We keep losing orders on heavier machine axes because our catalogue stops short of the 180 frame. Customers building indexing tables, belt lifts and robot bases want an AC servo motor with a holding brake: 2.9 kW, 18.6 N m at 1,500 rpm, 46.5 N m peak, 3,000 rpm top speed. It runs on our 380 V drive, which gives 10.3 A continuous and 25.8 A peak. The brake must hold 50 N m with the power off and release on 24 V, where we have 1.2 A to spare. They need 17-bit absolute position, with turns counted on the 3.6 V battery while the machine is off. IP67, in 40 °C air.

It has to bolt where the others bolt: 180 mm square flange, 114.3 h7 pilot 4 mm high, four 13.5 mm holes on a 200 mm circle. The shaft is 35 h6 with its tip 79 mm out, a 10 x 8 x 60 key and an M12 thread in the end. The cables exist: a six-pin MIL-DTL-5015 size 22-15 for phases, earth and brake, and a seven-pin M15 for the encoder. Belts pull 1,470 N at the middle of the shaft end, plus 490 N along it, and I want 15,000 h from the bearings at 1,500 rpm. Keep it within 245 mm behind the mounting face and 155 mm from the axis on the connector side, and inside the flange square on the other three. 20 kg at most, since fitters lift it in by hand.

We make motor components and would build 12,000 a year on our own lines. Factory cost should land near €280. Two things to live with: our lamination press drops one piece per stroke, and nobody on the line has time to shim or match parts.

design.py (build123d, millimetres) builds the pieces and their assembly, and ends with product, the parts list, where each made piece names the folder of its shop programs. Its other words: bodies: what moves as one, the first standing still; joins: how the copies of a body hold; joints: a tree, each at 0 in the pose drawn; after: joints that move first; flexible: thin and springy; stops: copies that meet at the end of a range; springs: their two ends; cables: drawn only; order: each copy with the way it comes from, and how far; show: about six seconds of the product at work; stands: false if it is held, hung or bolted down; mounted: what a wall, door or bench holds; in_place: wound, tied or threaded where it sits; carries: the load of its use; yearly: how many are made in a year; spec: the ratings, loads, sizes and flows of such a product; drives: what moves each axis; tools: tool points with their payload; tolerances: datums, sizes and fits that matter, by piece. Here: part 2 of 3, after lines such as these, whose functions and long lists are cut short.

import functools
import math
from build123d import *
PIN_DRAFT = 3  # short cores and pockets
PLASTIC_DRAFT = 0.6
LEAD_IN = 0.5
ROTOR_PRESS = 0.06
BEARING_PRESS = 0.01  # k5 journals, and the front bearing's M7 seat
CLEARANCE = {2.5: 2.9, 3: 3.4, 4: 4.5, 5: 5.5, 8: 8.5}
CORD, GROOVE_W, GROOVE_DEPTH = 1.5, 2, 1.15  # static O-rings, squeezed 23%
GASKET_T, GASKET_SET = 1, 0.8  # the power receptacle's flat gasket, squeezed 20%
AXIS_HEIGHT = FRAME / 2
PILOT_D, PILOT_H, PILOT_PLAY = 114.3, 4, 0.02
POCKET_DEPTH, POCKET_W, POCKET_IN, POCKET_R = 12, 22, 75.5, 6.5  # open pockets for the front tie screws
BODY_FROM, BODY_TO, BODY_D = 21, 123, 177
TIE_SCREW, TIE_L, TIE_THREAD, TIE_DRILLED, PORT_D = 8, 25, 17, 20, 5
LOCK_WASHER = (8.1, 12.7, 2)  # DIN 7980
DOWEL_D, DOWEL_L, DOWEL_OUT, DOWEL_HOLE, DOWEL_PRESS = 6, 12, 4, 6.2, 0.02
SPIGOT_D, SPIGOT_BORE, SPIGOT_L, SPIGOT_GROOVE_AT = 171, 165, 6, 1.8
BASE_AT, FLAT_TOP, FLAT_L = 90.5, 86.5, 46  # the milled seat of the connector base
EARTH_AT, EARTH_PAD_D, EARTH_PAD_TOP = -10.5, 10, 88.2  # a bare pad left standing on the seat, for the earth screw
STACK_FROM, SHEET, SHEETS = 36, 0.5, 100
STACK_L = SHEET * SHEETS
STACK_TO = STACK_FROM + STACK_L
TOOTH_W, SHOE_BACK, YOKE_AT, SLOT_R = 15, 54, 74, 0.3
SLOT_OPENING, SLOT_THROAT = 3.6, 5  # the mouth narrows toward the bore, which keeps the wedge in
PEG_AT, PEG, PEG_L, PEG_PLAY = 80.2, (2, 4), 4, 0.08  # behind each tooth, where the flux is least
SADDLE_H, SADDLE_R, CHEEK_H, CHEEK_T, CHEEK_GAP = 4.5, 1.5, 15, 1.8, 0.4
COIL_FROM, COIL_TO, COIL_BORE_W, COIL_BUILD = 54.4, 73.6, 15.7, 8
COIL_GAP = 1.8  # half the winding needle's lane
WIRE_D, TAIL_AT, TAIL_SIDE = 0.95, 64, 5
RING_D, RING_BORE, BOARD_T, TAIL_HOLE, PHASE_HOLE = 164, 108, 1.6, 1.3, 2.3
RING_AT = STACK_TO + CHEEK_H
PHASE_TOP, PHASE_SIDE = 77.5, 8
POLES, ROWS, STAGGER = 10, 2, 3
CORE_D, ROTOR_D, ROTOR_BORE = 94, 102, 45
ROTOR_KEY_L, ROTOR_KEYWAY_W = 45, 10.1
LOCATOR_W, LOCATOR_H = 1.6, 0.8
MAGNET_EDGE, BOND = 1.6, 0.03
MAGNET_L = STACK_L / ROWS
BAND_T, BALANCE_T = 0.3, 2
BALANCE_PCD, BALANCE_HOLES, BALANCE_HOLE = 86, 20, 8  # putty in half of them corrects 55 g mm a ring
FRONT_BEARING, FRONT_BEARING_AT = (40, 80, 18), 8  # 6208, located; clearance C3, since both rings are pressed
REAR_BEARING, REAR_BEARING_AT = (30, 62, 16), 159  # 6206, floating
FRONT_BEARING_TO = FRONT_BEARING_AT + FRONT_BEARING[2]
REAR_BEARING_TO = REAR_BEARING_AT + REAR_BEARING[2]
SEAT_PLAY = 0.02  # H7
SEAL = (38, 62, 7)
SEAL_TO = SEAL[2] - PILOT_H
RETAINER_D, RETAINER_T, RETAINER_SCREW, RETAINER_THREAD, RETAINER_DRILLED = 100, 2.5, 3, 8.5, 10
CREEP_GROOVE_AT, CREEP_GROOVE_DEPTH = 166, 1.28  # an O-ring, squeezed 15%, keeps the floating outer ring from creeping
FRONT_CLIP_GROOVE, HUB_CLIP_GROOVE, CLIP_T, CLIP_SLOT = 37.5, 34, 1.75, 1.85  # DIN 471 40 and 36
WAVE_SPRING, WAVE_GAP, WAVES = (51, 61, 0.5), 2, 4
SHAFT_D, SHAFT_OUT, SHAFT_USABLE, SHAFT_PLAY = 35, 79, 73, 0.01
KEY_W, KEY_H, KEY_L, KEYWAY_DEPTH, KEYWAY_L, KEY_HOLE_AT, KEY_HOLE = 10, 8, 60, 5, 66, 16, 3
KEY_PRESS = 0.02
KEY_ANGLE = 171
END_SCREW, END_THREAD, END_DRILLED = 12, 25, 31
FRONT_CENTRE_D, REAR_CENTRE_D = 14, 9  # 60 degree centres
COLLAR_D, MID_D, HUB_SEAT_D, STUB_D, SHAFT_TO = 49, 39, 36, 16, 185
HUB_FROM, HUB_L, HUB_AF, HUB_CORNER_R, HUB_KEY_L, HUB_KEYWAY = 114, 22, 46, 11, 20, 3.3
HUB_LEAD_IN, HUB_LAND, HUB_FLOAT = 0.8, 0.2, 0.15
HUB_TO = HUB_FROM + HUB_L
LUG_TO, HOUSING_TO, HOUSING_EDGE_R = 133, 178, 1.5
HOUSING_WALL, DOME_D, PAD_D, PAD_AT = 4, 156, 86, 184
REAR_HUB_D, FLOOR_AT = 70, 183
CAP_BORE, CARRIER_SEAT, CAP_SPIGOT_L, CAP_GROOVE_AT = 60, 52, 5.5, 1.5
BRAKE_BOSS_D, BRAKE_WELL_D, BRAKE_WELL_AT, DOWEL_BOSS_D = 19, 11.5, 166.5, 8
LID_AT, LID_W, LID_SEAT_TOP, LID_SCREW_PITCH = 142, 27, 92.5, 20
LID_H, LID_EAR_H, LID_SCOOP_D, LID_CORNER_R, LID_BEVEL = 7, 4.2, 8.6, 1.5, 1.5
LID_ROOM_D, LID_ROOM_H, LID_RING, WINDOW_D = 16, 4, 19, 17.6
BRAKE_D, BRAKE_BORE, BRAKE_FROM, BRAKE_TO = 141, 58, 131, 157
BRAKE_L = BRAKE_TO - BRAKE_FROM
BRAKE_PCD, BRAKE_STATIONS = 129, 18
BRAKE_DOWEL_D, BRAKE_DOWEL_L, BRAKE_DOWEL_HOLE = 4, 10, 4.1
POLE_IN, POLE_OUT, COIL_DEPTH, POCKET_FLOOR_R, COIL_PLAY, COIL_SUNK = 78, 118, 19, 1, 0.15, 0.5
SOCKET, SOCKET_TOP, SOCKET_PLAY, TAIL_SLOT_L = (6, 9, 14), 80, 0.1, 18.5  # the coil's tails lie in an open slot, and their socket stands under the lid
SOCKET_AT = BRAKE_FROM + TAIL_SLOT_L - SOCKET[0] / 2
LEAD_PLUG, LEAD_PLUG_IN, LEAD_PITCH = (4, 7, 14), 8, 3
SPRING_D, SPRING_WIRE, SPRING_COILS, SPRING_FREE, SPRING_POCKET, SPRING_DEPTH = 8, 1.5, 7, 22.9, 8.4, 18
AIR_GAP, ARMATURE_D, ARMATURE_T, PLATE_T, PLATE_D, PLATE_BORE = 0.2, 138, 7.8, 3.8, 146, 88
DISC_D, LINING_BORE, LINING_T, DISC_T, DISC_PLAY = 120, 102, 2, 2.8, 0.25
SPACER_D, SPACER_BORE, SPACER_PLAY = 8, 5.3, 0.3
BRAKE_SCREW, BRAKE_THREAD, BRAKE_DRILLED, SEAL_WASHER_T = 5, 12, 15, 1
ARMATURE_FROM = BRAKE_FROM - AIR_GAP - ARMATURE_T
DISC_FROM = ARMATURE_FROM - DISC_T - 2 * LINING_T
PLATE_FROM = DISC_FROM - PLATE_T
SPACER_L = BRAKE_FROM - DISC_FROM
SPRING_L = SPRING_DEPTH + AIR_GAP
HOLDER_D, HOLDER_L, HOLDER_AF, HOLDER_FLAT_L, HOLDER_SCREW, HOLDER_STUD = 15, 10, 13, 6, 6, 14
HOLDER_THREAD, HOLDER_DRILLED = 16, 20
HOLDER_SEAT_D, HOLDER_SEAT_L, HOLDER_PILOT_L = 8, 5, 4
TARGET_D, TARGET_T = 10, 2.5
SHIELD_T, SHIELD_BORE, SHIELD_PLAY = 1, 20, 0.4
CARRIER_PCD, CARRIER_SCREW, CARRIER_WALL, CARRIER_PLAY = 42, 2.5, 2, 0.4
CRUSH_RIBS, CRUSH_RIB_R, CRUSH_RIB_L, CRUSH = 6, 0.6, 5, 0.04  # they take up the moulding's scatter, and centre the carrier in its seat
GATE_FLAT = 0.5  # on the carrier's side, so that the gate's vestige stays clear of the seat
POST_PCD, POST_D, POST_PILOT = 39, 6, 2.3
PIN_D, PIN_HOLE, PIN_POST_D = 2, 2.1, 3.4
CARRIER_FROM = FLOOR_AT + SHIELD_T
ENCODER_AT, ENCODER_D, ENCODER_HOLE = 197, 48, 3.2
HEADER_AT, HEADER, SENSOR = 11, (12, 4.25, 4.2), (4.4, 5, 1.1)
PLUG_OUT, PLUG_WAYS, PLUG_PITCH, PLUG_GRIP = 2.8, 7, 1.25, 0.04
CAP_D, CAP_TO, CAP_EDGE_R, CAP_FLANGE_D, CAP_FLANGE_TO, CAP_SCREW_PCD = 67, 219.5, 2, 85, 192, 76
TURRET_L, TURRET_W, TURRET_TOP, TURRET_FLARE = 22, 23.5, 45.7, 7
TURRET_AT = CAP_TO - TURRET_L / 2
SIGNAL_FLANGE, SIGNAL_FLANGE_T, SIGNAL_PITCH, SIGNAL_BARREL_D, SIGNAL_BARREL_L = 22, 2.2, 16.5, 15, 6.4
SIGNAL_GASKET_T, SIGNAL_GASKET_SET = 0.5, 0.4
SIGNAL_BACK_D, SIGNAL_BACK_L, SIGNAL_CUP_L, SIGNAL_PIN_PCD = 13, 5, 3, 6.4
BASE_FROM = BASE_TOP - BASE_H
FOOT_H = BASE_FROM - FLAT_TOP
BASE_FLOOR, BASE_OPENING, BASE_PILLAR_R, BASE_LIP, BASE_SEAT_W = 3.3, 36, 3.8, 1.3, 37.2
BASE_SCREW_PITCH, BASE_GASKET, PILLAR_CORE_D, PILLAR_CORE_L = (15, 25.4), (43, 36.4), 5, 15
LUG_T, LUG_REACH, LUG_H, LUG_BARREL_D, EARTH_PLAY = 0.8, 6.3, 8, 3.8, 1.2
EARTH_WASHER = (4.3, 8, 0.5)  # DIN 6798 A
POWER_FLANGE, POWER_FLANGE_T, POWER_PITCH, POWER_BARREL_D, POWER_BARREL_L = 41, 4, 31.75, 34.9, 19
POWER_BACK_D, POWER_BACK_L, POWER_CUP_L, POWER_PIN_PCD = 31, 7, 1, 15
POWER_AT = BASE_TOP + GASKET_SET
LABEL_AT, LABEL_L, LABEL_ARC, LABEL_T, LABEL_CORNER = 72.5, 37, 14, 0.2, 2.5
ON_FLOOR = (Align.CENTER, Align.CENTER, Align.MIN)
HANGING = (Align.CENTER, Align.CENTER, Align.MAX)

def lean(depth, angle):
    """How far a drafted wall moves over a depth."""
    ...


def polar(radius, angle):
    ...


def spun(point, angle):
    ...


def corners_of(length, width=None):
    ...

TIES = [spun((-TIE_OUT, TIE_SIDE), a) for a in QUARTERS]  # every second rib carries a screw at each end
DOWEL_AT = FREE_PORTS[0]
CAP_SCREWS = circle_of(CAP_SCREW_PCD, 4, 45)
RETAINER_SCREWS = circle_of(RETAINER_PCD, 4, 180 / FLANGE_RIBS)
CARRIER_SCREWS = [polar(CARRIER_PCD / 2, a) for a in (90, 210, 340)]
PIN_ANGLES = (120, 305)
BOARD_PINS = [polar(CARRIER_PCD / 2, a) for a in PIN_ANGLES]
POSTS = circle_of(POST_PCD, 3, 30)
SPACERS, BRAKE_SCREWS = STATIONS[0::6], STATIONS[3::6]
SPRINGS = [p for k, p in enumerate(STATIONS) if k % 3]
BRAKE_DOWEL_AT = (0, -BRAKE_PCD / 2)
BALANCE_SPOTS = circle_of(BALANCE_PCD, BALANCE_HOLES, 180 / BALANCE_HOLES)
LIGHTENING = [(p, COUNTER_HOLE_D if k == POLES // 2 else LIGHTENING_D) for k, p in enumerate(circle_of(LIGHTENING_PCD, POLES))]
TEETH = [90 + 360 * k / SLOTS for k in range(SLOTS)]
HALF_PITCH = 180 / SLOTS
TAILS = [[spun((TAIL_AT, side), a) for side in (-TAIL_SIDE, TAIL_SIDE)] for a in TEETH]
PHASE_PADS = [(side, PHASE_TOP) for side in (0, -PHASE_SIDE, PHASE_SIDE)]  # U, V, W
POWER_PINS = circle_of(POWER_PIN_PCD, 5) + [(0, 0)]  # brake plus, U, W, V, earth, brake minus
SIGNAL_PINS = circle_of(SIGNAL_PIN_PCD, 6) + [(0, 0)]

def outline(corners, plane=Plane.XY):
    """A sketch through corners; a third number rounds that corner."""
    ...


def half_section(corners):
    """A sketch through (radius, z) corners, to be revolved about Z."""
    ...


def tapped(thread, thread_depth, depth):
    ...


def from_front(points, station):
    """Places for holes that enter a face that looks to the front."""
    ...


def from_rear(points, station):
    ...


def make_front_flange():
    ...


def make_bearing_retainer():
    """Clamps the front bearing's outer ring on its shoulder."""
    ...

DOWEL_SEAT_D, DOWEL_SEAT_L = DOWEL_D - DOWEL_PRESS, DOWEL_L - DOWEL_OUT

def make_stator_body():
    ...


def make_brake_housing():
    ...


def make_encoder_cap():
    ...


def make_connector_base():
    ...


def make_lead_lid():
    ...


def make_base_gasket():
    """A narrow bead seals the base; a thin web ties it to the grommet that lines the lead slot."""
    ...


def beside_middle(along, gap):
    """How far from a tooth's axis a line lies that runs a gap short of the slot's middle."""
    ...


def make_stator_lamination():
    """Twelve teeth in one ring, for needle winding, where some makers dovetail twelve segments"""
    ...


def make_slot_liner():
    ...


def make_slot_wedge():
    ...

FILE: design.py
def saddle_core():
    with BuildPart() as core:
        with BuildSketch():
            with Locations(((SHOE_BACK + YOKE_AT) / 2, 0)):
                RectangleRounded(YOKE_AT - SHOE_BACK - 1, TOOTH_W - 2 * CHEEK_T, 1)
        extrude(amount=SADDLE_H - CHEEK_T, taper=PIN_DRAFT)
        fillet(core.faces().sort_by(Axis.Z)[-1].edges(), 0.5)
    return core.part


def make_tooth_insulator():
    """An end cap, between the slot liners' ends. X runs out along the tooth, and the stack's end face is z = 0."""
    side, top = TOOTH_W / 2, TOOTH_W / 2 - lean(SADDLE_H, PLASTIC_DRAFT)
    with BuildPart() as insulator:
        # the cheeks on shoe and yoke
        for start, gap in ((SHOE_BACK - CHEEK_T, SLOT_THROAT / 2), (YOKE_AT, CHEEK_GAP)):
            half = [(along, beside_middle(along, gap)) for along in (start, start + CHEEK_T)]
            extrude(outline([*[(u, -v) for u, v in half], *reversed(half)]), amount=CHEEK_H, taper=PLASTIC_DRAFT)
        # the saddle over the tooth
        extrude(outline([(-side, 0), (side, 0), (top, SADDLE_H, SADDLE_R), (-top, SADDLE_H, SADDLE_R)], Plane.YZ.offset(SHOE_BACK - CHEEK_T / 2)), amount=YOKE_AT - SHOE_BACK + CHEEK_T)
        add(saddle_core(), mode=Mode.SUBTRACT)
        # the foot, and its peg in the yoke
        with BuildSketch():
            with Locations((PEG_AT + PEG[0] / 2, 0)):
                Rectangle(PEG_AT + PEG[0] / 2 - YOKE_AT - CHEEK_T / 2, 2 * PEG[1], align=(Align.MAX, Align.CENTER))
        extrude(amount=CHEEK_T, taper=PIN_DRAFT)
        with BuildSketch():
            with Locations((PEG_AT, 0)):
                RectangleRounded(PEG[0] - PEG_PLAY, PEG[1] - PEG_PLAY, 0.5)
        extrude(amount=-PEG_L, taper=1)
        chamfer(insulator.faces().sort_by(Axis.Z)[0].edges(), 0.3)
    return insulator.part


def make_coil():
    """100 turns on one tooth, about the stack's middle; they fill 37% of the slot. Both tails rise through the connection ring."""
    length = STACK_L + 2 * SADDLE_H
    first = beside_middle(COIL_FROM, COIL_GAP) - COIL_BORE_W / 2
    full_at = COIL_FROM + lean(COIL_BUILD - first, 90 - HALF_PITCH)
    with BuildPart() as coil:
        for at, build in ((COIL_FROM, first), (full_at, COIL_BUILD), (COIL_TO, COIL_BUILD)):
            with BuildSketch(Plane.YZ.offset(at)):
                RectangleRounded(COIL_BORE_W + 2 * build, length + 2 * build, SADDLE_R + build)
        loft(ruled=True)
        with BuildSketch(Plane.YZ.offset(COIL_FROM)):
            RectangleRounded(COIL_BORE_W, length, SADDLE_R)
        extrude(amount=COIL_TO - COIL_FROM, mode=Mode.SUBTRACT)
        with BuildSketch(Plane.XY.offset(length / 2 + 2)):
            with Locations((TAIL_AT, -TAIL_SIDE), (TAIL_AT, TAIL_SIDE)):
                Circle(WIRE_D / 2)
        extrude(amount=CHEEK_H - SADDLE_H + BOARD_T - 1)
    return coil.part


def make_connection_ring():
    with BuildPart() as ring:
        with BuildSketch():
            Circle(RING_D / 2)
            Circle(RING_BORE / 2, mode=Mode.SUBTRACT)
            with Locations(*[tail for pair in TAILS for tail in pair]):
                Circle(TAIL_HOLE / 2, mode=Mode.SUBTRACT)
            with Locations(*PHASE_PADS):
                Circle(PHASE_HOLE / 2, mode=Mode.SUBTRACT)
        extrude(amount=BOARD_T)
    return ring.part


# ======== Rotor

ROTOR_FROM, ROTOR_TO = STACK_FROM - BALANCE_T, STACK_TO + BALANCE_T
FRONT_JOURNAL, REAR_JOURNAL = FRONT_BEARING[0] + BEARING_PRESS, REAR_BEARING[0] + BEARING_PRESS
# Each step of the shaft: diameter, and the station at which it ends.
SHAFT_STEPS = [
    (SHAFT_D - SHAFT_PLAY, SHAFT_USABLE - SHAFT_OUT), (SEAL[0], SEAL_TO + 0.5), (FRONT_JOURNAL, FRONT_BEARING_TO), (COLLAR_D, ROTOR_FROM),
    (ROTOR_BORE + ROTOR_PRESS, ROTOR_TO + 1), (MID_D, HUB_FROM), (HUB_SEAT_D - SEAT_PLAY, REAR_BEARING_AT), (REAR_JOURNAL, REAR_BEARING_TO), (STUB_D, SHAFT_TO)]
SHAFT_GROOVES = [(FRONT_CLIP_GROOVE, FRONT_BEARING_AT - CLIP_SLOT), (HUB_CLIP_GROOVE, HUB_TO + HUB_FLOAT)]
# Each closed keyway: the seat's diameter, the key's middle and its length.
HUB_KEY, ROTOR_KEY = (HUB_SEAT_D, HUB_FROM + HUB_L / 2, HUB_KEY_L), (ROTOR_BORE, STACK_FROM + STACK_L / 2, ROTOR_KEY_L)


def shaft_corners():
    """The shaft's outline as (radius, station), with a lead-in on each step."""
    corners, start = [], -SHAFT_OUT
    for k, (d, end) in enumerate(SHAFT_STEPS):
        rises = k == 0 or d > SHAFT_STEPS[k - 1][0]
        falls = k == len(SHAFT_STEPS) - 1 or d > SHAFT_STEPS[k + 1][0]
        bevel = 2 * LEAD_IN if k < 2 else LEAD_IN  # longer where the seal's lip passes
        corners += [(d / 2 - bevel, start), (d / 2, start + bevel)] if rises else [(d / 2, start)]
        corners += [(d / 2, end - LEAD_IN), (d / 2 - LEAD_IN, end)] if falls else [(d / 2, end)]
        start = end
    return corners


def make_shaft():
    with BuildPart() as shaft:
        revolve(half_section([(0, -SHAFT_OUT), *shaft_corners(), (0, SHAFT_TO)]), Axis.Z)
        for d, start in SHAFT_GROOVES:
            revolve(half_section([(d / 2, start), (COLLAR_D, start), (COLLAR_D, start + CLIP_SLOT), (d / 2, start + CLIP_SLOT)]), Axis.Z, mode=Mode.SUBTRACT)
        with BuildSketch(Plane.YZ.offset(SHAFT_D / 2 - KEYWAY_DEPTH)):
            with Locations((0, -SHAFT_OUT)):
                SlotOverall(2 * KEYWAY_L, KEY_W - KEY_PRESS, rotation=90)
        extrude(amount=KEY_H, mode=Mode.SUBTRACT)
        for d, middle, length in (ROTOR_KEY, HUB_KEY):
            with BuildSketch(Plane.YZ.offset(d / 2 - KEYWAY_DEPTH)):
                with Locations((0, middle)):
                    SlotOverall(length, KEY_W - KEY_PRESS, rotation=90)
            extrude(amount=KEY_H, mode=Mode.SUBTRACT)
        with Locations(*from_front([(0, 0)], -SHAFT_OUT)):
            add(tapped(END_SCREW, END_THREAD, END_DRILLED), mode=Mode.SUBTRACT)
            Cone(0, FRONT_CENTRE_D / 2, lean(FRONT_CENTRE_D / 2, 60), align=HANGING, mode=Mode.SUBTRACT)
        with Locations(*from_rear([(0, 0)], SHAFT_TO)):
            add(tapped(HOLDER_SCREW, HOLDER_THREAD, HOLDER_DRILLED), mode=Mode.SUBTRACT)
            Hole(HOLDER_SEAT_D / 2, HOLDER_SEAT_L)
            Cone(0, REAR_CENTRE_D / 2, lean(REAR_CENTRE_D / 2, 60), align=HANGING, mode=Mode.SUBTRACT)
    return shaft.part


def rotor_keyway_corners():
    """Half the stagger off a pole's middle, so that the second row, turned over, stands the whole stagger from the first."""
    start, root, side = ROTOR_BORE / 2 - 3, ROTOR_BORE / 2 + HUB_KEYWAY, ROTOR_KEYWAY_W / 2
    return [(*spun(c, STAGGER / 2), *c[2:]) for c in ((start, -side), (root, -side, SLOT_R), (root, side, SLOT_R), (start, side))]


def make_rotor_lamination():
    with BuildPart() as lamination:
        with BuildSketch():
            Circle(CORE_D / 2)
            with PolarLocations(CORE_D / 2, POLES, 180 / POLES):  # ribs that locate the magnets
                Rectangle(2 * LOCATOR_H, LOCATOR_W)
            Circle(ROTOR_BORE / 2, mode=Mode.SUBTRACT)
            add(outline(rotor_keyway_corners()), mode=Mode.SUBTRACT)
            for centre, d in LIGHTENING:
                with Locations(centre):
                    Circle(d / 2, mode=Mode.SUBTRACT)
        extrude(amount=SHEET)
    return lamination.part


def make_magnet():
    """A crowned tile, thinner at its edges for a sinusoidal field."""
    seat = CORE_D / 2 + BOND
    half = 180 / POLES - math.degrees((LOCATOR_W / 2 + 0.1) / seat)
    with BuildPart() as magnet:
        with BuildSketch():
            with BuildLine():
                back = ThreePointArc(polar(seat, -half), (seat, 0), polar(seat, half))
                crown = ThreePointArc(polar(seat + MAGNET_EDGE, -half), (ROTOR_D / 2, 0), polar(seat + MAGNET_EDGE, half))
                Line(back @ 0, crown @ 0)
                Line(back @ 1, crown @ 1)
            make_face()
        extrude(amount=MAGNET_L)
    return magnet.part


def make_balance_ring():
    with BuildPart() as ring:
        with BuildSketch():
            Circle(ROTOR_D / 2)
            Circle(ROTOR_BORE / 2, mode=Mode.SUBTRACT)
            with Locations(*BALANCE_SPOTS):  # holes for balancing putty
                Circle(BALANCE_HOLE / 2, mode=Mode.SUBTRACT)
        extrude(amount=BALANCE_T)
    return ring.part


def plain_ring(bore_d, outer_d, length):
    with BuildPart() as ring:
        with BuildSketch():
            Circle(outer_d / 2)
            Circle(bore_d / 2, mode=Mode.SUBTRACT)
        extrude(amount=length)
    return ring.part


def make_magnet_band():
    return plain_ring(ROTOR_D + 2 * BOND, ROTOR_D + 2 * BAND_T, ROTOR_TO - ROTOR_FROM)


def make_key():
    with BuildPart() as key:
        Box(KEY_H, KEY_W, KEY_L, align=(Align.MIN, Align.CENTER, Align.MIN))
        chamfer(key.edges().filter_by(Axis.Z), 0.4)
        with Locations(Plane.YZ):
            with Locations((0, KEY_HOLE_AT)):  # jacking thread
                Hole(KEY_HOLE / 2, KEY_H)
    return key.part


def round_ended_key(length):
    with BuildPart() as key:
        with BuildSketch(Plane.YZ):
            SlotOverall(length, KEY_W, rotation=90)
        extrude(amount=KEY_H)
        chamfer(key.edges().group_by(Axis.X)[0] + key.edges().group_by(Axis.X)[-1], 0.4)
    return key.part


# ======== Brake

BRAKE_DOWEL_SEAT_D, BRAKE_DOWEL_SEAT_L = BRAKE_DOWEL_D - DOWEL_PRESS, BRAKE_DOWEL_L - DOWEL_OUT


def coil_pocket(play=0, start=0):
    """The ring-shaped pocket of the magnet body, which is milled to size."""
    inner, outer = POLE_IN / 2 + play, POLE_OUT / 2 - play
    return half_section([(inner, start), (outer, start), (outer, COIL_DEPTH, POCKET_FLOOR_R), (inner, COIL_DEPTH, POCKET_FLOOR_R)])


def make_brake_body():
    """The magnet body; its pole faces are z = 0."""
    inner, outer = BRAKE_BORE / 2, BRAKE_D / 2
    with BuildPart() as body:
        revolve(half_section([
            (inner + LEAD_IN, 0), (outer - LEAD_IN, 0), (outer, LEAD_IN), (outer, BRAKE_L - LEAD_IN), (outer - LEAD_IN, BRAKE_L),
            (inner + LEAD_IN, BRAKE_L), (inner, BRAKE_L - LEAD_IN), (inner, LEAD_IN)]), Axis.Z)
        revolve(coil_pocket(), Axis.Z, mode=Mode.SUBTRACT)
        with Locations(*SPRINGS):
            Hole(SPRING_POCKET / 2, SPRING_DEPTH)
        with Locations(*from_front(SPACERS, 0), *from_rear(BRAKE_SCREWS, BRAKE_L)):
            add(tapped(BRAKE_SCREW, BRAKE_THREAD, BRAKE_DRILLED), mode=Mode.SUBTRACT)
        with Locations(*from_rear([BRAKE_DOWEL_AT], BRAKE_L)):
            Hole(BRAKE_DOWEL_SEAT_D / 2, BRAKE_DOWEL_SEAT_L)
        with BuildSketch():  # the open slot for the coil's tails and their socket
            with Locations((0, (POLE_OUT + BRAKE_D) / 4)):
                Rectangle(SOCKET[1] + SOCKET_PLAY, BRAKE_D - POLE_OUT)
        extrude(amount=TAIL_SLOT_L, mode=Mode.SUBTRACT)
    return body.part


def make_brake_coil():
    with BuildPart() as coil:
        revolve(coil_pocket(COIL_PLAY, COIL_SUNK), Axis.Z)
    return coil.part


def make_brake_spring():
    return plain_ring(SPRING_D - 2 * SPRING_WIRE, SPRING_D, SPRING_L)


def make_armature():
    with BuildPart() as armature:
        with BuildSketch():
            Circle(ARMATURE_D / 2)
            Circle(BRAKE_BORE / 2, mode=Mode.SUBTRACT)
            with PolarLocations(BRAKE_PCD / 2 + SPACER_D / 2, len(SPACERS)):  # forks that slide on the spacers
                SlotCenterToCenter(SPACER_D, SPACER_D + SPACER_PLAY, mode=Mode.SUBTRACT)
        extrude(amount=ARMATURE_T)
    return armature.part


def make_brake_plate():
    with BuildPart() as plate:
        with BuildSketch():
            Circle(PLATE_D / 2)
            Circle(PLATE_BORE / 2, mode=Mode.SUBTRACT)
            with Locations(*SPACERS):
                Circle(CLEARANCE[BRAKE_SCREW] / 2, mode=Mode.SUBTRACT)
        extrude(amount=PLATE_T)
    return plate.part


def make_brake_spacer():
    return plain_ring(SPACER_BORE, SPACER_D, SPACER_L)


def make_brake_disc():
    with BuildPart() as disc:
        with BuildSketch():
            Circle(DISC_D / 2)
            RectangleRounded(HUB_AF + DISC_PLAY, HUB_AF + DISC_PLAY, HUB_CORNER_R, rotation=45, mode=Mode.SUBTRACT)
        extrude(amount=DISC_T)
    return disc.part


def make_brake_lining():
    return plain_ring(LINING_BORE, DISC_D, LINING_T)


def hub_hole(d):
    with BuildSketch() as sketch:
        Circle(d / 2)
        Rectangle(HUB_SEAT_D / 2 + HUB_KEYWAY, KEY_W + 0.04, align=(Align.MIN, Align.CENTER))
    return sketch.sketch


@functools.cache
def hub_blank():
    """The square that drives the disc, with a lead-in at each end; the lands spare the punches a knife edge."""
    with BuildPart() as blank:
        with BuildSketch(Plane.XY.offset(HUB_LEAD_IN)):
            RectangleRounded(HUB_AF, HUB_AF, HUB_CORNER_R, rotation=45)
        extrude(amount=HUB_L - 2 * HUB_LEAD_IN)
        with BuildSketch(Plane.XY.offset(HUB_L - HUB_LEAD_IN)):
            RectangleRounded(HUB_AF - 2 * HUB_LAND, HUB_AF - 2 * HUB_LAND, HUB_CORNER_R - HUB_LAND, rotation=45)
        end = extrude(amount=HUB_LEAD_IN, taper=45)
        mirror(end, Plane.XY.offset(HUB_L / 2))
    return blank.part


def make_brake_hub():
    with BuildPart() as hub:
        add(hub_blank())
        extrude(hub_hole(HUB_SEAT_D), amount=HUB_L, mode=Mode.SUBTRACT)
    return hub.part


# ======== Encoder

TARGET_SEAT_D, HOLDER_PILOT_D = TARGET_D + 0.04, HOLDER_SEAT_D - SEAT_PLAY
RELIEF_D, RELIEF_W = 4.6, 2
RELIEF_AT = -HOLDER_PILOT_L - RELIEF_W


def make_magnet_holder():
    """Screws into the shaft's end, which is z = 0, and is centred there by its pilot."""
    stud, pilot, head = HOLDER_SCREW / 2, HOLDER_PILOT_D / 2, HOLDER_D / 2
    with BuildPart() as holder:
        revolve(half_section([
            (0, -HOLDER_STUD), (stud - 0.7, -HOLDER_STUD), (stud, 0.7 - HOLDER_STUD), (stud, RELIEF_AT), (RELIEF_D / 2, RELIEF_AT), (RELIEF_D / 2, -HOLDER_PILOT_L),
            (pilot - 0.3, -HOLDER_PILOT_L), (pilot, 0.3 - HOLDER_PILOT_L), (pilot, 0), (head, 0),
            (head, HOLDER_L - 0.3), (head - 0.3, HOLDER_L), (TARGET_SEAT_D / 2, HOLDER_L), (TARGET_SEAT_D / 2, HOLDER_L - TARGET_T), (0, HOLDER_L - TARGET_T)]), Axis.Z)
        with BuildSketch(Plane.XY.offset(HOLDER_L)):
            with GridLocations(0, HOLDER_AF + 2, 1, 2):
                Rectangle(HOLDER_D, 2)
        extrude(amount=-HOLDER_FLAT_L, mode=Mode.SUBTRACT)
    return holder.part


def make_encoder_shield():
    """Keeps the brake's stray field from the sensor."""
    with BuildPart() as shield:
        with BuildSketch():
            Circle((CARRIER_SEAT - SHIELD_PLAY) / 2)
            Circle(SHIELD_BORE / 2, mode=Mode.SUBTRACT)
            with Locations(*CARRIER_SCREWS):
                Circle(CLEARANCE[CARRIER_SCREW] / 2, mode=Mode.SUBTRACT)
        extrude(amount=SHIELD_T)
    return shield.part


POST_H = ENCODER_AT - CARRIER_FROM
GATE_AT = (CARRIER_SEAT - CARRIER_PLAY) / 2 - GATE_FLAT


def make_encoder_carrier():
    """A cup that carries the board on three posts, and centres and clocks it by two pins."""
    outer, rim, height = (CARRIER_SEAT - CARRIER_PLAY) / 2, ENCODER_D / 2 + 0.3, POST_H + BOARD_T
    tip = PIN_D / 2 - lean(BOARD_T, PLASTIC_DRAFT)
    with BuildPart() as carrier:
        revolve(half_section([
            (SHIELD_BORE / 2, 0), (outer, 0), (outer - lean(height, PLASTIC_DRAFT), height), (rim, height),
            (rim - lean(height - CARRIER_WALL, PLASTIC_DRAFT), CARRIER_WALL, 0.8), (SHIELD_BORE / 2 + 0.1, CARRIER_WALL)]), Axis.Z)
        flat = outline([(GATE_AT, 0), (CARRIER_SEAT, 0), (CARRIER_SEAT, height), (GATE_AT - lean(height, PLASTIC_DRAFT), height)], Plane.XZ)
        extrude(flat, amount=outer, both=True, mode=Mode.SUBTRACT)
        with PolarLocations(CARRIER_SEAT / 2 + CRUSH - CRUSH_RIB_R, CRUSH_RIBS, 180 / CRUSH_RIBS):
            Cone(CRUSH_RIB_R, CRUSH_RIB_R - lean(CRUSH_RIB_L, PLASTIC_DRAFT), CRUSH_RIB_L, align=ON_FLOOR)
        with BuildSketch(Plane.XY.offset(CARRIER_WALL)):
            with Locations(*POSTS):
                Circle(POST_D / 2 + 0.1)
            with PolarLocations((POST_PCD / 2 + outer) / 2 - 0.6, len(POSTS), 30):
                Rectangle(outer - POST_PCD / 2 - 0.4, CARRIER_WALL - 0.4)
            for pin, angle in zip(BOARD_PINS, PIN_ANGLES):
                with Locations(pin):
                    Circle(PIN_POST_D / 2)
                    Rectangle(outer - CARRIER_PCD / 2 - 0.8, CARRIER_WALL - 0.4, rotation=angle, align=(Align.MIN, Align.CENTER))
        extrude(amount=POST_H - CARRIER_WALL, taper=PLASTIC_DRAFT)
        with Locations(*from_rear(BOARD_PINS, POST_H)):
            Cone(PIN_D / 2, tip, BOARD_T, align=ON_FLOOR)
        with Locations(*from_rear(BOARD_PINS, height)):
            Cone(tip, tip - LEAD_IN, LEAD_IN, align=ON_FLOOR)
        with BuildSketch(Plane.XY.offset(POST_H)):
            with Locations(*POSTS):
                Circle(POST_PILOT / 2 + 0.05)
        extrude(amount=CARRIER_WALL - POST_H, taper=PLASTIC_DRAFT, mode=Mode.SUBTRACT)
        with BuildSketch(Plane.XY.offset(CARRIER_WALL)):
            with Locations(*CARRIER_SCREWS):
                Circle(CLEARANCE[CARRIER_SCREW] / 2)
        extrude(amount=-CARRIER_WALL, taper=1, mode=Mode.SUBTRACT)
    return carrier.part


def make_encoder_board():
    with BuildPart() as board:
        with BuildSketch():
            Circle(ENCODER_D / 2)
            with Locations(*POSTS):
                Circle(ENCODER_HOLE / 2, mode=Mode.SUBTRACT)
            with Locations(*BOARD_PINS):
                Circle(PIN_HOLE / 2, mode=Mode.SUBTRACT)
        extrude(amount=BOARD_T)
    return board.part


# ======== Bought parts

def make_angle_sensor():
    with BuildPart() as chip:
        Box(*SENSOR, align=HANGING)
        Box(SENSOR[0] + 2, SENSOR[1] - 0.2, 0.2, align=HANGING)
    return chip.part


PLUG = (HEADER[0] - 2.4, HEADER[1] - 1.4)


def make_encoder_header():
    with BuildPart() as header:
        Box(*HEADER, align=ON_FLOOR)
        with Locations((0, 0, 1)):
            Box(*PLUG, HEADER[2], align=ON_FLOOR, mode=Mode.SUBTRACT)
    return header.part


def make_encoder_plug():
    with BuildPart() as plug:
        with Locations((0, 0, 1)):
            Box(PLUG[0], PLUG[1] + PLUG_GRIP, HEADER[2] - 1, align=ON_FLOOR)
        with Locations((0, 0, HEADER[2])):
            Box(PLUG[0] + 0.6, HEADER[1], PLUG_OUT, align=ON_FLOOR)
    return plug.part


def plug_section(grip=0):
    """The brake plug's outline; two cut corners are its key."""
    with BuildSketch() as sketch:
        Rectangle(LEAD_PLUG[0] + grip, LEAD_PLUG[1])
        chamfer(sketch.vertices().group_by(Axis.X)[-1], 1)
    return sketch.sketch


def make_lead_connector():
    """The socket on the brake coil's tails; its mouth is z = 0."""
    with BuildPart() as socket:
        Box(*SOCKET, align=HANGING)
        extrude(plug_section(), amount=-LEAD_PLUG_IN, mode=Mode.SUBTRACT)
    return socket.part


def make_lead_plug():
    with BuildPart() as plug:
        extrude(plug_section(PLUG_GRIP), amount=LEAD_PLUG[2])
        chamfer(plug.faces().sort_by(Axis.Z)[0].edges(), 0.3)
    return plug.part


def inner_ring(bore_d, outer_d, width):
    r, wall = bore_d / 2, (outer_d - bore_d) / 2
    with BuildPart() as ring:
        revolve(half_section([(r, 0, 1), (r + 0.3 * wall, 0), (r + 0.3 * wall, width), (r, width, 1)]), Axis.Z)
        with Locations((0, 0, width / 2)):
            Torus(r + wall / 2, 0.3 * wall + 0.02, mode=Mode.SUBTRACT)
    return ring.part


def outer_ring(bore_d, outer_d, width):
    r, wall = outer_d / 2, (outer_d - bore_d) / 2
    lip, land = r - 0.7 * wall + 0.05, r - 0.26 * wall
    with BuildPart() as ring:
        revolve(half_section([
            (lip, 0.6), (land, 0.6), (land, 0), (r, 0, 1), (r, width, 1), (land, width), (land, width - 0.6), (lip, width - 0.6),
            (lip, width - 1.8), (land, width - 1.8), (land, 1.8), (lip, 1.8)]), Axis.Z)
        with Locations((0, 0, width / 2)):
            Torus(r - wall / 2, 0.3 * wall)
    return ring.part


def make_shaft_seal():
    """DIN 3760 form A, its lip toward the front; the lip is drawn 0.15 into the shaft."""
    lip, case, width = SEAL[0] / 2 - 0.15, SEAL[1] / 2 + 0.02, SEAL[2]
    with BuildPart() as seal:
        revolve(half_section([
            (lip + 1.5, width), (case - 0.5, width), (case, width - 1), (case, 0), (case - 2, 0), (case - 2, width - 2), (lip + 3, width - 2), (lip + 3, 1), (lip + 1, 1), (lip, 2.2), (lip + 1.5, width - 2)]), Axis.Z)
    return seal.part


def circlip(groove_d, band, thickness):
    """A retaining ring as it sits in its groove, with two eyes at its gap."""
    with BuildPart() as clip:
        with BuildSketch():
            Circle(groove_d / 2 + band)
            Circle(groove_d / 2, mode=Mode.SUBTRACT)
            spread = math.degrees(2 * 4.5 / groove_d)
            with Locations(*[polar(groove_d / 2 + band - 0.4, 270 + side * spread) for side in (-1, 1)]):
                Circle(2.5)
                Circle(1.25, mode=Mode.SUBTRACT)
            Rectangle(3, groove_d, align=(Align.CENTER, Align.MAX), mode=Mode.SUBTRACT)
        extrude(amount=thickness)
    return clip.part


def make_wave_spring():
    """Drawn 0.1 into the bearing and the wall, on which it presses."""
    bore_d, outer_d, strip = WAVE_SPRING
    swing, steps = (WAVE_GAP + 0.2 - strip) / 2, 8 * WAVES
    rims = [Edge.make_spline([Vector(*polar(d / 2, 360 * k / steps), swing * (1 + math.cos(2 * math.pi * WAVES * k / steps)) - 0.1) for k in range(steps)], periodic=True) for d in (bore_d, outer_d)]
    with BuildPart() as spring:
        add(Solid.extrude(Face.make_surface_from_curves(*rims), (0, 0, strip)))
    return spring.part


def o_ring(bore_d):
    with BuildPart() as ring:
        Torus((bore_d + CORD) / 2, CORD / 2)
    return ring.part


def cap_screw(d, length):
    head, key = {2.5: (4.5, 2), 3: (5.5, 2.5), 5: (8.5, 4), 8: (13, 6)}[d]
    with BuildPart() as screw:
        revolve(half_section([(0, -length), (0.4 * d, -length), (d / 2, 0.1 * d - length), (d / 2, 0), (head / 2, 0), (head / 2, 0.9 * d), (head / 2 - 0.1 * d, d), (0, d)]), Axis.Z)
        with BuildSketch(Plane.XY.offset(d)):
            RegularPolygon(key / 2, 6, major_radius=False)
        extrude(amount=-0.55 * d, mode=Mode.SUBTRACT)
    return screw.part


def button_screw(d, length):
    head, height, key = {3: (5.7, 1.65, 2), 5: (9.5, 2.75, 3)}[d]
    with BuildPart() as screw:
        with BuildSketch(Plane.XZ):
            with BuildLine():
                Polyline((0.2 * head, height), (0, height), (0, -length), (0.38 * d, -length), (d / 2, 0.12 * d - length), (d / 2, 0), (head / 2, 0), (head / 2, 0.15 * height))
                RadiusArc((head / 2, 0.15 * height), (0.2 * head, height), -0.55 * head)
            make_face()
        revolve(axis=Axis.Z)
        with BuildSketch(Plane.XY.offset(height)):
            RegularPolygon(key / 2, 6, major_radius=False)
        extrude(amount=-0.6 * height, mode=Mode.SUBTRACT)
    return screw.part

def pan_screw(d, length, point=False):
    head, height = {2.5: (5, 2.1), 2.9: (5.5, 2.4), 3: (5.6, 2.4), 4: (8, 3.1)}[d]
    tip = [(0.1 * d, -length), (d / 2, 0.8 * d - length)] if point else [(0.38 * d, -length), (d / 2, 0.12 * d - length)]
    with BuildPart() as screw:
        revolve(half_section([(0, -length), *tip, (d / 2, 0), (head / 2, 0), (head / 2, height, 0.5 * height), (0, height)]), Axis.Z)
        with BuildSketch(Plane.XY.offset(height)):
            with PolarLocations(0, 2, angular_range=180):
                Rectangle(0.5 * head, 0.12 * head)
        extrude(amount=-0.55 * height, mode=Mode.SUBTRACT)
    return screw.part


def split_ring(bore_d, outer_d, thickness, gap):
    with BuildPart() as ring:
        add(plain_ring(bore_d, outer_d, thickness))
        Box(gap, outer_d, 2 * thickness, align=(Align.CENTER, Align.MAX, Align.CENTER), mode=Mode.SUBTRACT)
    return ring.part


def dowel_pin(d, length):
    with BuildPart() as pin:
        Cylinder(d / 2, length, align=ON_FLOOR)
        chamfer(pin.edges().filter_by(GeomType.CIRCLE), 0.1 * d)
    return pin.part


def make_encoder_magnet():
    with BuildPart() as magnet:
        Cylinder(TARGET_D / 2, TARGET_T, align=ON_FLOOR)
        chamfer(magnet.edges().filter_by(GeomType.CIRCLE), 0.15)
    return magnet.part


def make_earth_lug():
    """A ring terminal whose barrel is bent upright."""
    with BuildPart() as lug:
        with BuildSketch():
            Circle(4)
            Rectangle(LUG_BARREL_D, LUG_REACH, align=(Align.CENTER, Align.MIN))
            Circle(4.3 / 2, mode=Mode.SUBTRACT)
        extrude(amount=LUG_T)
        with Locations((0, LUG_REACH)):
            Cylinder(LUG_BARREL_D / 2, LUG_H, align=ON_FLOOR)
    return lug.part


def receptacle(flange, flange_t, pitch, hole, barrel_d, barrel_l, thread, turns, back_d, back_l, pins, pin_d, cup_l):
    """A box-mounting receptacle on z = 0: flange, threaded barrel with its key, insert, pins and wire entries."""
    crest, top, wall = barrel_d / 2, flange_t + barrel_l, 0.06 * barrel_d
    root, first = crest - 0.55 * thread, top - 0.16 * barrel_l - turns * thread
    ridges = [corner for k in range(turns) for corner in ((root, first + k * thread), (crest, first + (k + 0.5) * thread))]
    with BuildPart() as shell:
        with BuildSketch():
            RectangleRounded(flange, flange, (flange - pitch) / 2 - 0.8)
            with Locations(*corners_of(pitch)):
                Circle(hole / 2, mode=Mode.SUBTRACT)
        extrude(amount=flange_t)
        revolve(half_section([
            (0, -back_l), (back_d / 2, -back_l), (back_d / 2, flange_t / 2), (root, flange_t / 2), *ridges, (root, first + turns * thread), (root, top - 0.3), (root - 0.3, top),
            (crest - wall, top), (crest - wall, flange_t + 0.5), (0, flange_t + 0.5)]), Axis.Z)
        with Locations((crest - wall, 0, flange_t)):
            Box(wall, wall, barrel_l - 1, align=ON_FLOOR)
        with Locations(*pins):
            with Locations((0, 0, flange_t)):
                Cylinder(pin_d / 2, 0.8 * barrel_l, align=ON_FLOOR)
            with Locations((0, 0, -back_l)):
                Cylinder(0.7 * pin_d, cup_l, align=HANGING)
    return shell.part


def make_power_receptacle():
    return receptacle(POWER_FLANGE, POWER_FLANGE_T, POWER_PITCH, 3.2, POWER_BARREL_D, POWER_BARREL_L, 25.4 / 18, 9, POWER_BACK_D, POWER_BACK_L, POWER_PINS, 2.4, POWER_CUP_L)


def make_signal_receptacle():
    return receptacle(SIGNAL_FLANGE, SIGNAL_FLANGE_T, SIGNAL_PITCH, 2.7, SIGNAL_BARREL_D, SIGNAL_BARREL_L, 1, 5, SIGNAL_BACK_D, SIGNAL_BACK_L, SIGNAL_PINS, 1, SIGNAL_CUP_L)


def flange_gasket(flange, pitch, hole, bore_d, thickness):
    with BuildPart() as gasket:
        with BuildSketch():
            RectangleRounded(flange, flange, (flange - pitch) / 2 - 0.8)
            Circle(bore_d / 2, mode=Mode.SUBTRACT)
            with Locations(*corners_of(pitch)):
                Circle(hole / 2, mode=Mode.SUBTRACT)
        extrude(amount=thickness)
    return gasket.part


def make_rating_label():
    with BuildPart() as label:
        revolve(half_section([(BODY_D / 2, 0), (BODY_D / 2 + LABEL_T, 0), (BODY_D / 2 + LABEL_T, LABEL_L), (BODY_D / 2, LABEL_L)]), Axis.Z, LABEL_ARC)
        chamfer(label.edges().group_by(Axis.Z)[-1].sort_by(Axis.Y)[-1], LABEL_CORNER)
    return label.part


# ======== Assembly

MOTOR = Location(Plane(origin=(0, 0, AXIS_HEIGHT), x_dir=(0, 1, 0), z_dir=(1, 0, 0)))
FLIP = Rot(180, 0, 0)


def fixed(station, point=(0, 0), angle=0):
    return MOTOR * Pos(*point, station) * Rot(0, 0, angle)


def turning(station, point=(0, 0), angle=0):
    return MOTOR * Rot(0, 0, KEY_ANGLE) * Pos(*point, station) * Rot(0, 0, angle)


def above(station, height, point=(0, 0)):
    return Pos(station + point[0], point[1], AXIS_HEIGHT + height)


def in_keyway(key):
    return turning(key[1], (key[0] / 2 - KEYWAY_DEPTH, 0))


def row_angle(row):
    return STAGGER * (row - (ROWS - 1) / 2)


SIGNAL_AT = TURRET_TOP + SIGNAL_GASKET_SET
RING_IN_GROOVE = SPIGOT_GROOVE_AT + GROOVE_W / 2

if __name__ == "__main__":
    stator_lamination, rotor_lamination, insulator, coil, magnet = make_stator_lamination(), make_rotor_lamination(), make_tooth_insulator(), make_coil(), make_magnet()
    balance_ring, lining, spacer, spring, dowel = make_balance_ring(), make_brake_lining(), make_brake_spacer(), make_brake_spring(), dowel_pin(DOWEL_D, DOWEL_L)
    tie_screw, lock_washer, body_ring = cap_screw(TIE_SCREW, TIE_L), split_ring(*LOCK_WASHER, 0.6), o_ring(168)
    liner, wedge, retainer_screw, carrier_screw = make_slot_liner(), make_slot_wedge(), button_screw(RETAINER_SCREW, 10), cap_screw(CARRIER_SCREW, 8)
    plate_screw, brake_screw, sealing_washer = button_screw(BRAKE_SCREW, 25), cap_screw(BRAKE_SCREW, 20), plain_ring(5.7, 9, SEAL_WASHER_T)
    cap_bolt, signal_screw, lid_screw = cap_screw(3, 14), cap_screw(2.5, 8), pan_screw(2.5, 10)
    short_screw, long_screw, board_screw = pan_screw(3, 8), pan_screw(3, 10), pan_screw(2.9, 9.5, point=True)
    assembly = Compound(children=[
        fixed(0) * make_front_flange(),  # Front flange-1
        fixed(0) * make_stator_body(),  # Stator body-1
        fixed(0) * make_brake_housing(),  # Brake housing-1
        fixed(0) * make_encoder_cap(),  # Encoder cap-1
        above(BASE_AT, BASE_FROM) * make_connector_base(),  # Connector base-1
        above(LID_AT, LID_SEAT_TOP) * make_lead_lid(),  # Lead lid-1
        fixed(LABEL_AT - LABEL_L / 2, angle=180 - LABEL_ARC / 2) * make_rating_label(),  # Rating label-1
        *[fixed(STACK_FROM + k * SHEET, angle=90) * stator_lamination for k in range(SHEETS)],  # Stator lamination
        *[fixed(STACK_FROM + STACK_L / 2, angle=a) * liner for a in TEETH],  # Slot liner
        *[fixed(STACK_FROM + STACK_L / 2, angle=a + HALF_PITCH) * wedge for a in TEETH],  # Slot wedge
        *[fixed(STACK_FROM, angle=a) * FLIP * insulator for a in TEETH],  # Tooth insulator
        *[fixed(STACK_TO, angle=a) * insulator for a in TEETH],  # Tooth insulator
        *[fixed(STACK_FROM + STACK_L / 2, angle=a) * coil for a in TEETH],  # Coil
        fixed(RING_AT) * make_connection_ring(),  # Connection ring-1
        turning(0) * make_shaft(),  # Shaft-1
        turning(-SHAFT_OUT, (SHAFT_D / 2 - KEYWAY_DEPTH, 0)) * make_key(),  # Key-1
        in_keyway(ROTOR_KEY) * round_ended_key(ROTOR_KEY_L),  # Rotor key-1
        *[turning(STACK_FROM + k * SHEET, angle=row_angle(0)) * rotor_lamination for k in range(SHEETS // ROWS)],  # Rotor lamination
        *[turning(STACK_FROM + (k + 1) * SHEET, angle=row_angle(1)) * FLIP * rotor_lamination for k in range(SHEETS // ROWS, SHEETS)],  # Rotor lamination
        *[turning(STACK_FROM + row * MAGNET_L, angle=row_angle(row) + 360 * k / POLES) * magnet for row in range(ROWS) for k in range(POLES)],  # Magnet
        *[turning(station) * balance_ring for station in (ROTOR_FROM, STACK_TO)],  # Balance ring
        turning(ROTOR_FROM) * make_magnet_band(),  # Magnet band-1
        turning(FRONT_BEARING_AT) * inner_ring(*FRONT_BEARING),  # Front bearing inner ring-1
        fixed(FRONT_BEARING_AT) * outer_ring(*FRONT_BEARING),  # Front bearing outer ring-1
        turning(REAR_BEARING_AT) * inner_ring(*REAR_BEARING),  # Rear bearing inner ring-1
        fixed(REAR_BEARING_AT) * outer_ring(*REAR_BEARING),  # Rear bearing outer ring-1
        fixed(FRONT_BEARING_TO) * make_bearing_retainer(),  # Bearing retainer-1
        *[fixed(FRONT_BEARING_TO + RETAINER_T, p) * retainer_screw for p in RETAINER_SCREWS],  # Retainer screw
        fixed(CREEP_GROOVE_AT + GROOVE_W / 2) * o_ring(REAR_BEARING[1]),  # Bearing O-ring-1
        turning(FRONT_BEARING_AT - CLIP_T) * circlip(FRONT_CLIP_GROOVE, 4.4, CLIP_T),  # Bearing circlip-1
        fixed(REAR_BEARING_TO) * make_wave_spring(),  # Wave spring-1
        fixed(-PILOT_H) * make_shaft_seal(),  # Shaft seal-1
        fixed(BRAKE_FROM) * make_brake_body(),  # Brake body-1
        fixed(BRAKE_FROM) * make_brake_coil(),  # Brake coil-1
        *[fixed(BRAKE_FROM - AIR_GAP, p) * spring for p in SPRINGS],  # Brake spring
        fixed(ARMATURE_FROM) * make_armature(),  # Armature-1
        turning(DISC_FROM + LINING_T) * make_brake_disc(),  # Brake disc-1
        *[turning(station) * lining for station in (DISC_FROM, ARMATURE_FROM - LINING_T)],  # Brake lining
        fixed(PLATE_FROM) * make_brake_plate(),  # Brake plate-1
        *[fixed(DISC_FROM, p) * spacer for p in SPACERS],  # Brake spacer
        *[fixed(PLATE_FROM, p) * FLIP * plate_screw for p in SPACERS],  # Plate screw
        turning(HUB_FROM) * make_brake_hub(),  # Brake hub-1
        in_keyway(HUB_KEY) * round_ended_key(HUB_KEY_L),  # Hub key-1
        turning(HUB_TO + HUB_FLOAT) * circlip(HUB_CLIP_GROOVE, 4, CLIP_T),  # Hub circlip-1
        *[fixed(BRAKE_WELL_AT, p) * sealing_washer for p in BRAKE_SCREWS],  # Sealing washer
        *[fixed(BRAKE_WELL_AT + SEAL_WASHER_T, p) * brake_screw for p in BRAKE_SCREWS],  # Brake screw
        *[fixed(station) * body_ring for station in (BODY_FROM + RING_IN_GROOVE, BODY_TO - RING_IN_GROOVE)],  # Body O-ring
        *[fixed(station, DOWEL_AT) * dowel for station in (BODY_FROM - DOWEL_OUT, BODY_TO - DOWEL_SEAT_L)],  # Dowel
        fixed(BRAKE_TO - BRAKE_DOWEL_SEAT_L, BRAKE_DOWEL_AT) * dowel_pin(BRAKE_DOWEL_D, BRAKE_DOWEL_L),  # Brake dowel-1
        *[fixed(POCKET_DEPTH, p) * FLIP * lock_washer for p in TIES],  # Lock washer
        *[fixed(LUG_TO, p) * lock_washer for p in TIES],  # Lock washer
        *[fixed(POCKET_DEPTH - LOCK_WASHER[2], p) * FLIP * tie_screw for p in TIES],  # Tie screw
        *[fixed(LUG_TO + LOCK_WASHER[2], p) * tie_screw for p in TIES],  # Tie screw
        turning(SHAFT_TO) * make_magnet_holder(),  # Magnet holder-1
        turning(SHAFT_TO + HOLDER_L - TARGET_T) * make_encoder_magnet(),  # Encoder magnet-1
        fixed(FLOOR_AT) * make_encoder_shield(),  # Encoder shield-1
        fixed(CARRIER_FROM) * make_encoder_carrier(),  # Encoder carrier-1
        *[fixed(CARRIER_FROM + CARRIER_WALL, p) * carrier_screw for p in CARRIER_SCREWS],  # Carrier screw
        fixed(ENCODER_AT) * make_encoder_board(),  # Encoder board-1
        fixed(ENCODER_AT) * make_angle_sensor(),  # Angle sensor-1
        fixed(ENCODER_AT + BOARD_T, (0, HEADER_AT)) * make_encoder_header(),  # Encoder header-1
        fixed(ENCODER_AT + BOARD_T, (0, HEADER_AT)) * make_encoder_plug(),  # Encoder plug-1
        *[fixed(ENCODER_AT + BOARD_T, p) * board_screw for p in POSTS],  # Board screw
        fixed(PAD_AT + CAP_GROOVE_AT + GROOVE_W / 2) * o_ring(57),  # Cap O-ring-1
        *[fixed(CAP_FLANGE_TO, p) * cap_bolt for p in CAP_SCREWS],  # Cap screw
        above(TURRET_AT, SIGNAL_AT - (SIGNAL_GASKET_T + SIGNAL_GASKET_SET) / 2) * flange_gasket(SIGNAL_FLANGE, SIGNAL_PITCH, 2.7, SIGNAL_BACK_D + 0.4, SIGNAL_GASKET_T),  # Signal gasket-1
        above(TURRET_AT, SIGNAL_AT) * make_signal_receptacle(),  # Signal receptacle-1
        *[above(TURRET_AT, SIGNAL_AT + SIGNAL_FLANGE_T, p) * signal_screw for p in corners_of(SIGNAL_PITCH)],  # Signal screw
        above(SOCKET_AT, SOCKET_TOP) * make_lead_connector(),  # Lead connector-1
        above(SOCKET_AT, SOCKET_TOP - LEAD_PLUG_IN) * make_lead_plug(),  # Lead plug-1
        above(LID_AT, LID_SEAT_TOP + GROOVE_DEPTH / 2) * o_ring(LID_RING),  # Lid O-ring-1
        *[above(LID_AT, LID_SEAT_TOP + LID_EAR_H, p) * lid_screw for p in corners_of(LID_SCREW_PITCH)],  # Lid screw
        above(BASE_AT, BASE_FROM - FOOT_H / 2) * make_base_gasket(),  # Base gasket-1
        *[above(BASE_AT, BASE_FROM + BASE_FLOOR, p) * short_screw for p in corners_of(*BASE_SCREW_PITCH)],  # Base screw
        above(BASE_AT + EARTH_AT, EARTH_PAD_TOP) * make_earth_lug(),  # Earth lug-1
        above(BASE_AT + EARTH_AT, EARTH_PAD_TOP + LUG_T) * plain_ring(*EARTH_WASHER),  # Earth washer-1
        above(BASE_AT + EARTH_AT, EARTH_PAD_TOP + LUG_T + EARTH_WASHER[2]) * pan_screw(4, 6),  # Earth screw-1
        above(BASE_AT, POWER_AT - (GASKET_T + GASKET_SET) / 2) * flange_gasket(POWER_FLANGE, POWER_PITCH, 3.2, POWER_BACK_D + 0.6, GASKET_T),  # Power gasket-1
        above(BASE_AT, POWER_AT) * make_power_receptacle(),  # Power receptacle-1
        *[above(BASE_AT, POWER_AT + POWER_FLANGE_T, p) * long_screw for p in corners_of(POWER_PITCH)],  # Power screw
    ])


def copies(name, count, first=1):
    return [f"{name}-{k}" for k in range(first, first + count)]


def world(side, height, station):
    return [station, side, AXIS_HEIGHT + height]


def lead(d, finish, start, legs):
    """A lead on the fixed body, from start through each (point, direction) of legs; all as (side, height, station)."""
    return {"d": d, "finish": finish, "through": [["frame", world(*p), [way[2], way[0], way[1]]] for p, way in (start, *legs)]}


DOWN, UP, REARWARD, FORWARD = (0, -1, 0), (0, 1, 0), (0, 0, 1), (0, 0, -1)
POWER_LEAD, BRAKE_FEED, BRAKE_TAIL, SIGNAL_LEAD = 2.3, 1.8, 1.4, 0.9
BRAKE_BEND, SIGNAL_BEND = 5.5, 3
ENTRY_TOP, GROMMET_TOP = POWER_AT - POWER_BACK_L - POWER_CUP_L, FLAT_TOP + 0.5
PHASE_RISE_AT, PHASE_GATHER, FEED_SIDE = BASE_AT + 1.8, 0.6, 4
# Every lead to the power receptacle has about 35 mm or more to spare, so that the receptacle lifts clear of its base
# By pin, the bow in which that lies in the base: centre, radius, first angle, sweep, first and last height.
BOWS = [((-6, 2), 10, 115, 160, 101, 96), ((-8, 4), 8, 280, -180, 96, 96), ((4, -7), 9, 190, 210, 103, 97),
        ((0, 7), 8, 0, 180, 102, 98), ((6, 5), 9, 285, 230, 105, 95), ((-9, -6), 6, 135, 160, 101, 98)]


def to_receptacle(pin):
    """A lead's last legs: its bow, and the crimped contact, which clicks into the lifted receptacle from behind."""
    centre, radius, first, sweep, low, high = BOWS[pin]
    legs = []
    for share in (0, 0.5, 1):
        along, side = polar(radius, first + share * sweep)
        run_along, run_side = polar(radius * math.radians(sweep), first + share * sweep + 90)
        legs.append(((centre[1] + side, low + share * (high - low), BASE_AT + centre[0] + along), tuple(Vector(run_side, high - low, run_along).normalized())))
    return [*legs, ((POWER_PINS[pin][1], ENTRY_TOP, BASE_AT + POWER_PINS[pin][0]), UP)]


def phase_lead(pin, pad, finish):
    """Soldered into the connection ring on the bench, and drawn up through the open lead slot once the stator is in the body."""
    return lead(POWER_LEAD, finish, ((*pad, RING_AT), FORWARD), [((PHASE_GATHER * pad[0], GROMMET_TOP, PHASE_RISE_AT), UP), *to_receptacle(pin)])


def earth_lead(pin):
    return lead(POWER_LEAD, "green rubber", ((LUG_REACH, EARTH_PAD_TOP + LUG_H, BASE_AT + EARTH_AT), UP), to_receptacle(pin))


def brake_feed(pin, way, finish):
    """Double-insulated. Plugged to the brake on the bench, and drawn up through the open lead slot as the housing closes; it passes between the phase pads."""
    near, side, bend = way * LEAD_PITCH / 2, way * FEED_SIDE, BRAKE_BEND
    top, drop, rise = SOCKET_TOP - LEAD_PLUG_IN + LEAD_PLUG[2], SOCKET_AT - 2 * bend, RING_AT + BOARD_T + BRAKE_FEED
    return lead(BRAKE_FEED, finish, ((near, top, SOCKET_AT), UP), [
        ((near, top + bend, SOCKET_AT - bend), FORWARD), ((near, top, drop), DOWN), ((near, PHASE_TOP + bend, drop), DOWN), ((near, PHASE_TOP, drop - bend), FORWARD),
        ((side, PHASE_TOP, rise + bend), FORWARD), ((side, PHASE_TOP + bend, rise), UP), ((side, GROMMET_TOP, rise), UP), *to_receptacle(pin)])


def brake_tail(way, finish):
    """From the coil's rim, along the open slot, into the socket."""
    side = way * LEAD_PITCH / 2
    return lead(BRAKE_TAIL, finish, ((side, POLE_OUT / 2 - COIL_PLAY, SOCKET_AT), UP), [((side, SOCKET_TOP - SOCKET[2], SOCKET_AT), UP)])


def signal_lead(way, pin, finish):
    """From the plug, in a loop that lets the cap come 50 mm off, to the receptacle."""
    side, top, bend, low = (way - (PLUG_WAYS - 1) / 2) * PLUG_PITCH, ENCODER_AT + BOARD_T + HEADER[2] + PLUG_OUT, SIGNAL_BEND, -18
    end = (SIGNAL_PINS[pin][1], SIGNAL_AT - SIGNAL_BACK_L - SIGNAL_CUP_L, TURRET_AT + SIGNAL_PINS[pin][0])
    return lead(SIGNAL_LEAD, finish, ((side, HEADER_AT, top), REARWARD), [
        ((side, HEADER_AT - bend, top + bend), DOWN), ((side, low, top + bend), DOWN), ((side, low - bend, top + 2 * bend), REARWARD), ((side, low, top + 3 * bend), UP),
        ((side, HEADER_AT, top + 3 * bend), UP), (end, UP)])


def fit(d, station, size):
    """A round face on the axis, with its ISO band or its deviations from the size as drawn."""
    return {"at": [d / 2, 0, station], "size": size}


def put(names, way, travel):
    return {"put": [names] if isinstance(names, str) else names, "from": way, "travel": travel}


FRONT, REAR, TOP = [-1, 0, 0], [1, 0, 0], [0, 0, 1]
KEY_WAY = [0, *polar(1, KEY_ANGLE)]
BLACK, STEEL, SCREW = "#17171a paint", "steel", "blackened steel"
BEARING_6208, BEARING_6206 = "deep groove ball bearing 6208-2RS C3 40x80x18", "deep groove ball bearing 6206-2RS 30x62x16"
BRAKE_SPRING_SEAT = BRAKE_FROM + SPRING_DEPTH
SPIGOT_LANDS = (SPIGOT_GROOVE_AT / 2, SPIGOT_L - 2 * LEAD_IN)  # on both sides of the groove
FRONT_BEARING_MIDDLE, REAR_BEARING_MIDDLE = (FRONT_BEARING_AT + FRONT_BEARING_TO) / 2, (REAR_BEARING_AT + REAR_BEARING_TO) / 2

product = {
    "name": "AC servo motor, 180 mm flange, 2.9 kW, with holding brake",
    "yearly": 12000,
    "pieces": {
        "Front flange": {"folder": "front_flange", "material": "aluminium A380", "finish": BLACK},
        "Stator body": {"folder": "stator_body", "material": "aluminium 6063-T6", "finish": BLACK},
        "Brake housing": {"folder": "brake_housing", "material": "aluminium A380", "finish": BLACK},
        "Encoder cap": {"folder": "encoder_cap", "material": "aluminium A380", "finish": "#33343c paint"},
        "Connector base": {"folder": "connector_base", "material": "aluminium A380", "finish": BLACK},
        "Lead lid": {"folder": "lead_lid", "material": "aluminium A380", "finish": "#222227 paint"},
        "Base gasket": {"folder": "base_gasket", "material": "rubber NBR", "finish": "black rubber"},
        "Stator lamination": {"folder": "stator_lamination", "material": "electrical steel M400-50A", "finish": STEEL},
        "Tooth insulator": {"folder": "tooth_insulator", "material": "PBT-GF30 V0", "finish": "#e6dfc8 plastic"},
        "Connection ring": {"folder": "connection_ring", "material": "FR4", "finish": "green plastic"},
        "Shaft": {"folder": "shaft", "material": "alloy steel 42CrMo4", "finish": STEEL,
                  "threads": [{"male": False, "d": HOLDER_SCREW, "pitch": 1, "from": [0, 0, SHAFT_TO - HOLDER_SEAT_L], "to": [0, 0, SHAFT_TO - HOLDER_THREAD]}]},
        "Rotor lamination": {"folder": "rotor_lamination", "material": "electrical steel M400-50A", "finish": STEEL},
        "Balance ring": {"folder": "balance_ring", "material": "stainless steel 304", "finish": "stainless steel"},
        "Bearing retainer": {"folder": "bearing_retainer", "material": "steel DC01", "finish": "zinc steel"},
        "Brake body": {"folder": "brake_body", "material": "mild steel S235", "finish": "zinc steel"},
        "Brake spring": {"folder": "brake_spring", "material": "spring steel", "finish": SCREW},
        "Armature": {"folder": "armature", "material": "mild steel S235", "finish": STEEL},
        "Brake plate": {"folder": "brake_plate", "material": "mild steel S235", "finish": STEEL},
        "Brake spacer": {"folder": "brake_spacer", "material": "stainless steel 303", "finish": "stainless steel"},
        "Brake disc": {"folder": "brake_disc", "material": "steel C45", "finish": STEEL},
        "Brake hub": {"folder": "brake_hub", "material": "sintered steel", "finish": STEEL},
        "Magnet holder": {"folder": "magnet_holder", "material": "brass C360", "finish": "brass",
                          "threads": [{"male": True, "d": HOLDER_SCREW, "pitch": 1, "from": [0, 0, RELIEF_AT], "to": [0, 0, -HOLDER_STUD]}]},
        "Encoder shield": {"folder": "encoder_shield", "material": "galvanised steel DX51D", "finish": "zinc steel"},
        "Encoder carrier": {"folder": "encoder_carrier", "material": "PBT-GF30", "finish": "black plastic"},
        "Encoder board": {"folder": "encoder_board", "material": "FR4", "finish": "green plastic"},
        "Coil": {"bought": "enamelled copper winding wire 0.95 mm, class F, 16.9 m for a coil of 100 turns", "material": "copper", "finish": "copper", "grams": 107},  # varnished in place, which isn't drawn
        # Both slot papers come off the roll; the inserter creases and cuts them as it pushes them into the slots.
        "Slot liner": {"bought": "slot insulation paper NMN, class F, 0.25 x 56, 84 long", "material": "aramid", "finish": "#efe9d8 plastic", "grams": 1.3},
        "Slot wedge": {"bought": "slot insulation paper NMN, class F, 0.25 x 56, 48 long", "material": "aramid", "finish": "#efe9d8 plastic", "grams": 0.7},
        "Magnet": {"bought": "sintered NdFeB arc magnet N42UH, nickel plated, 28 x 25 x 4", "material": "NdFeB", "finish": "nickel", "grams": 17},
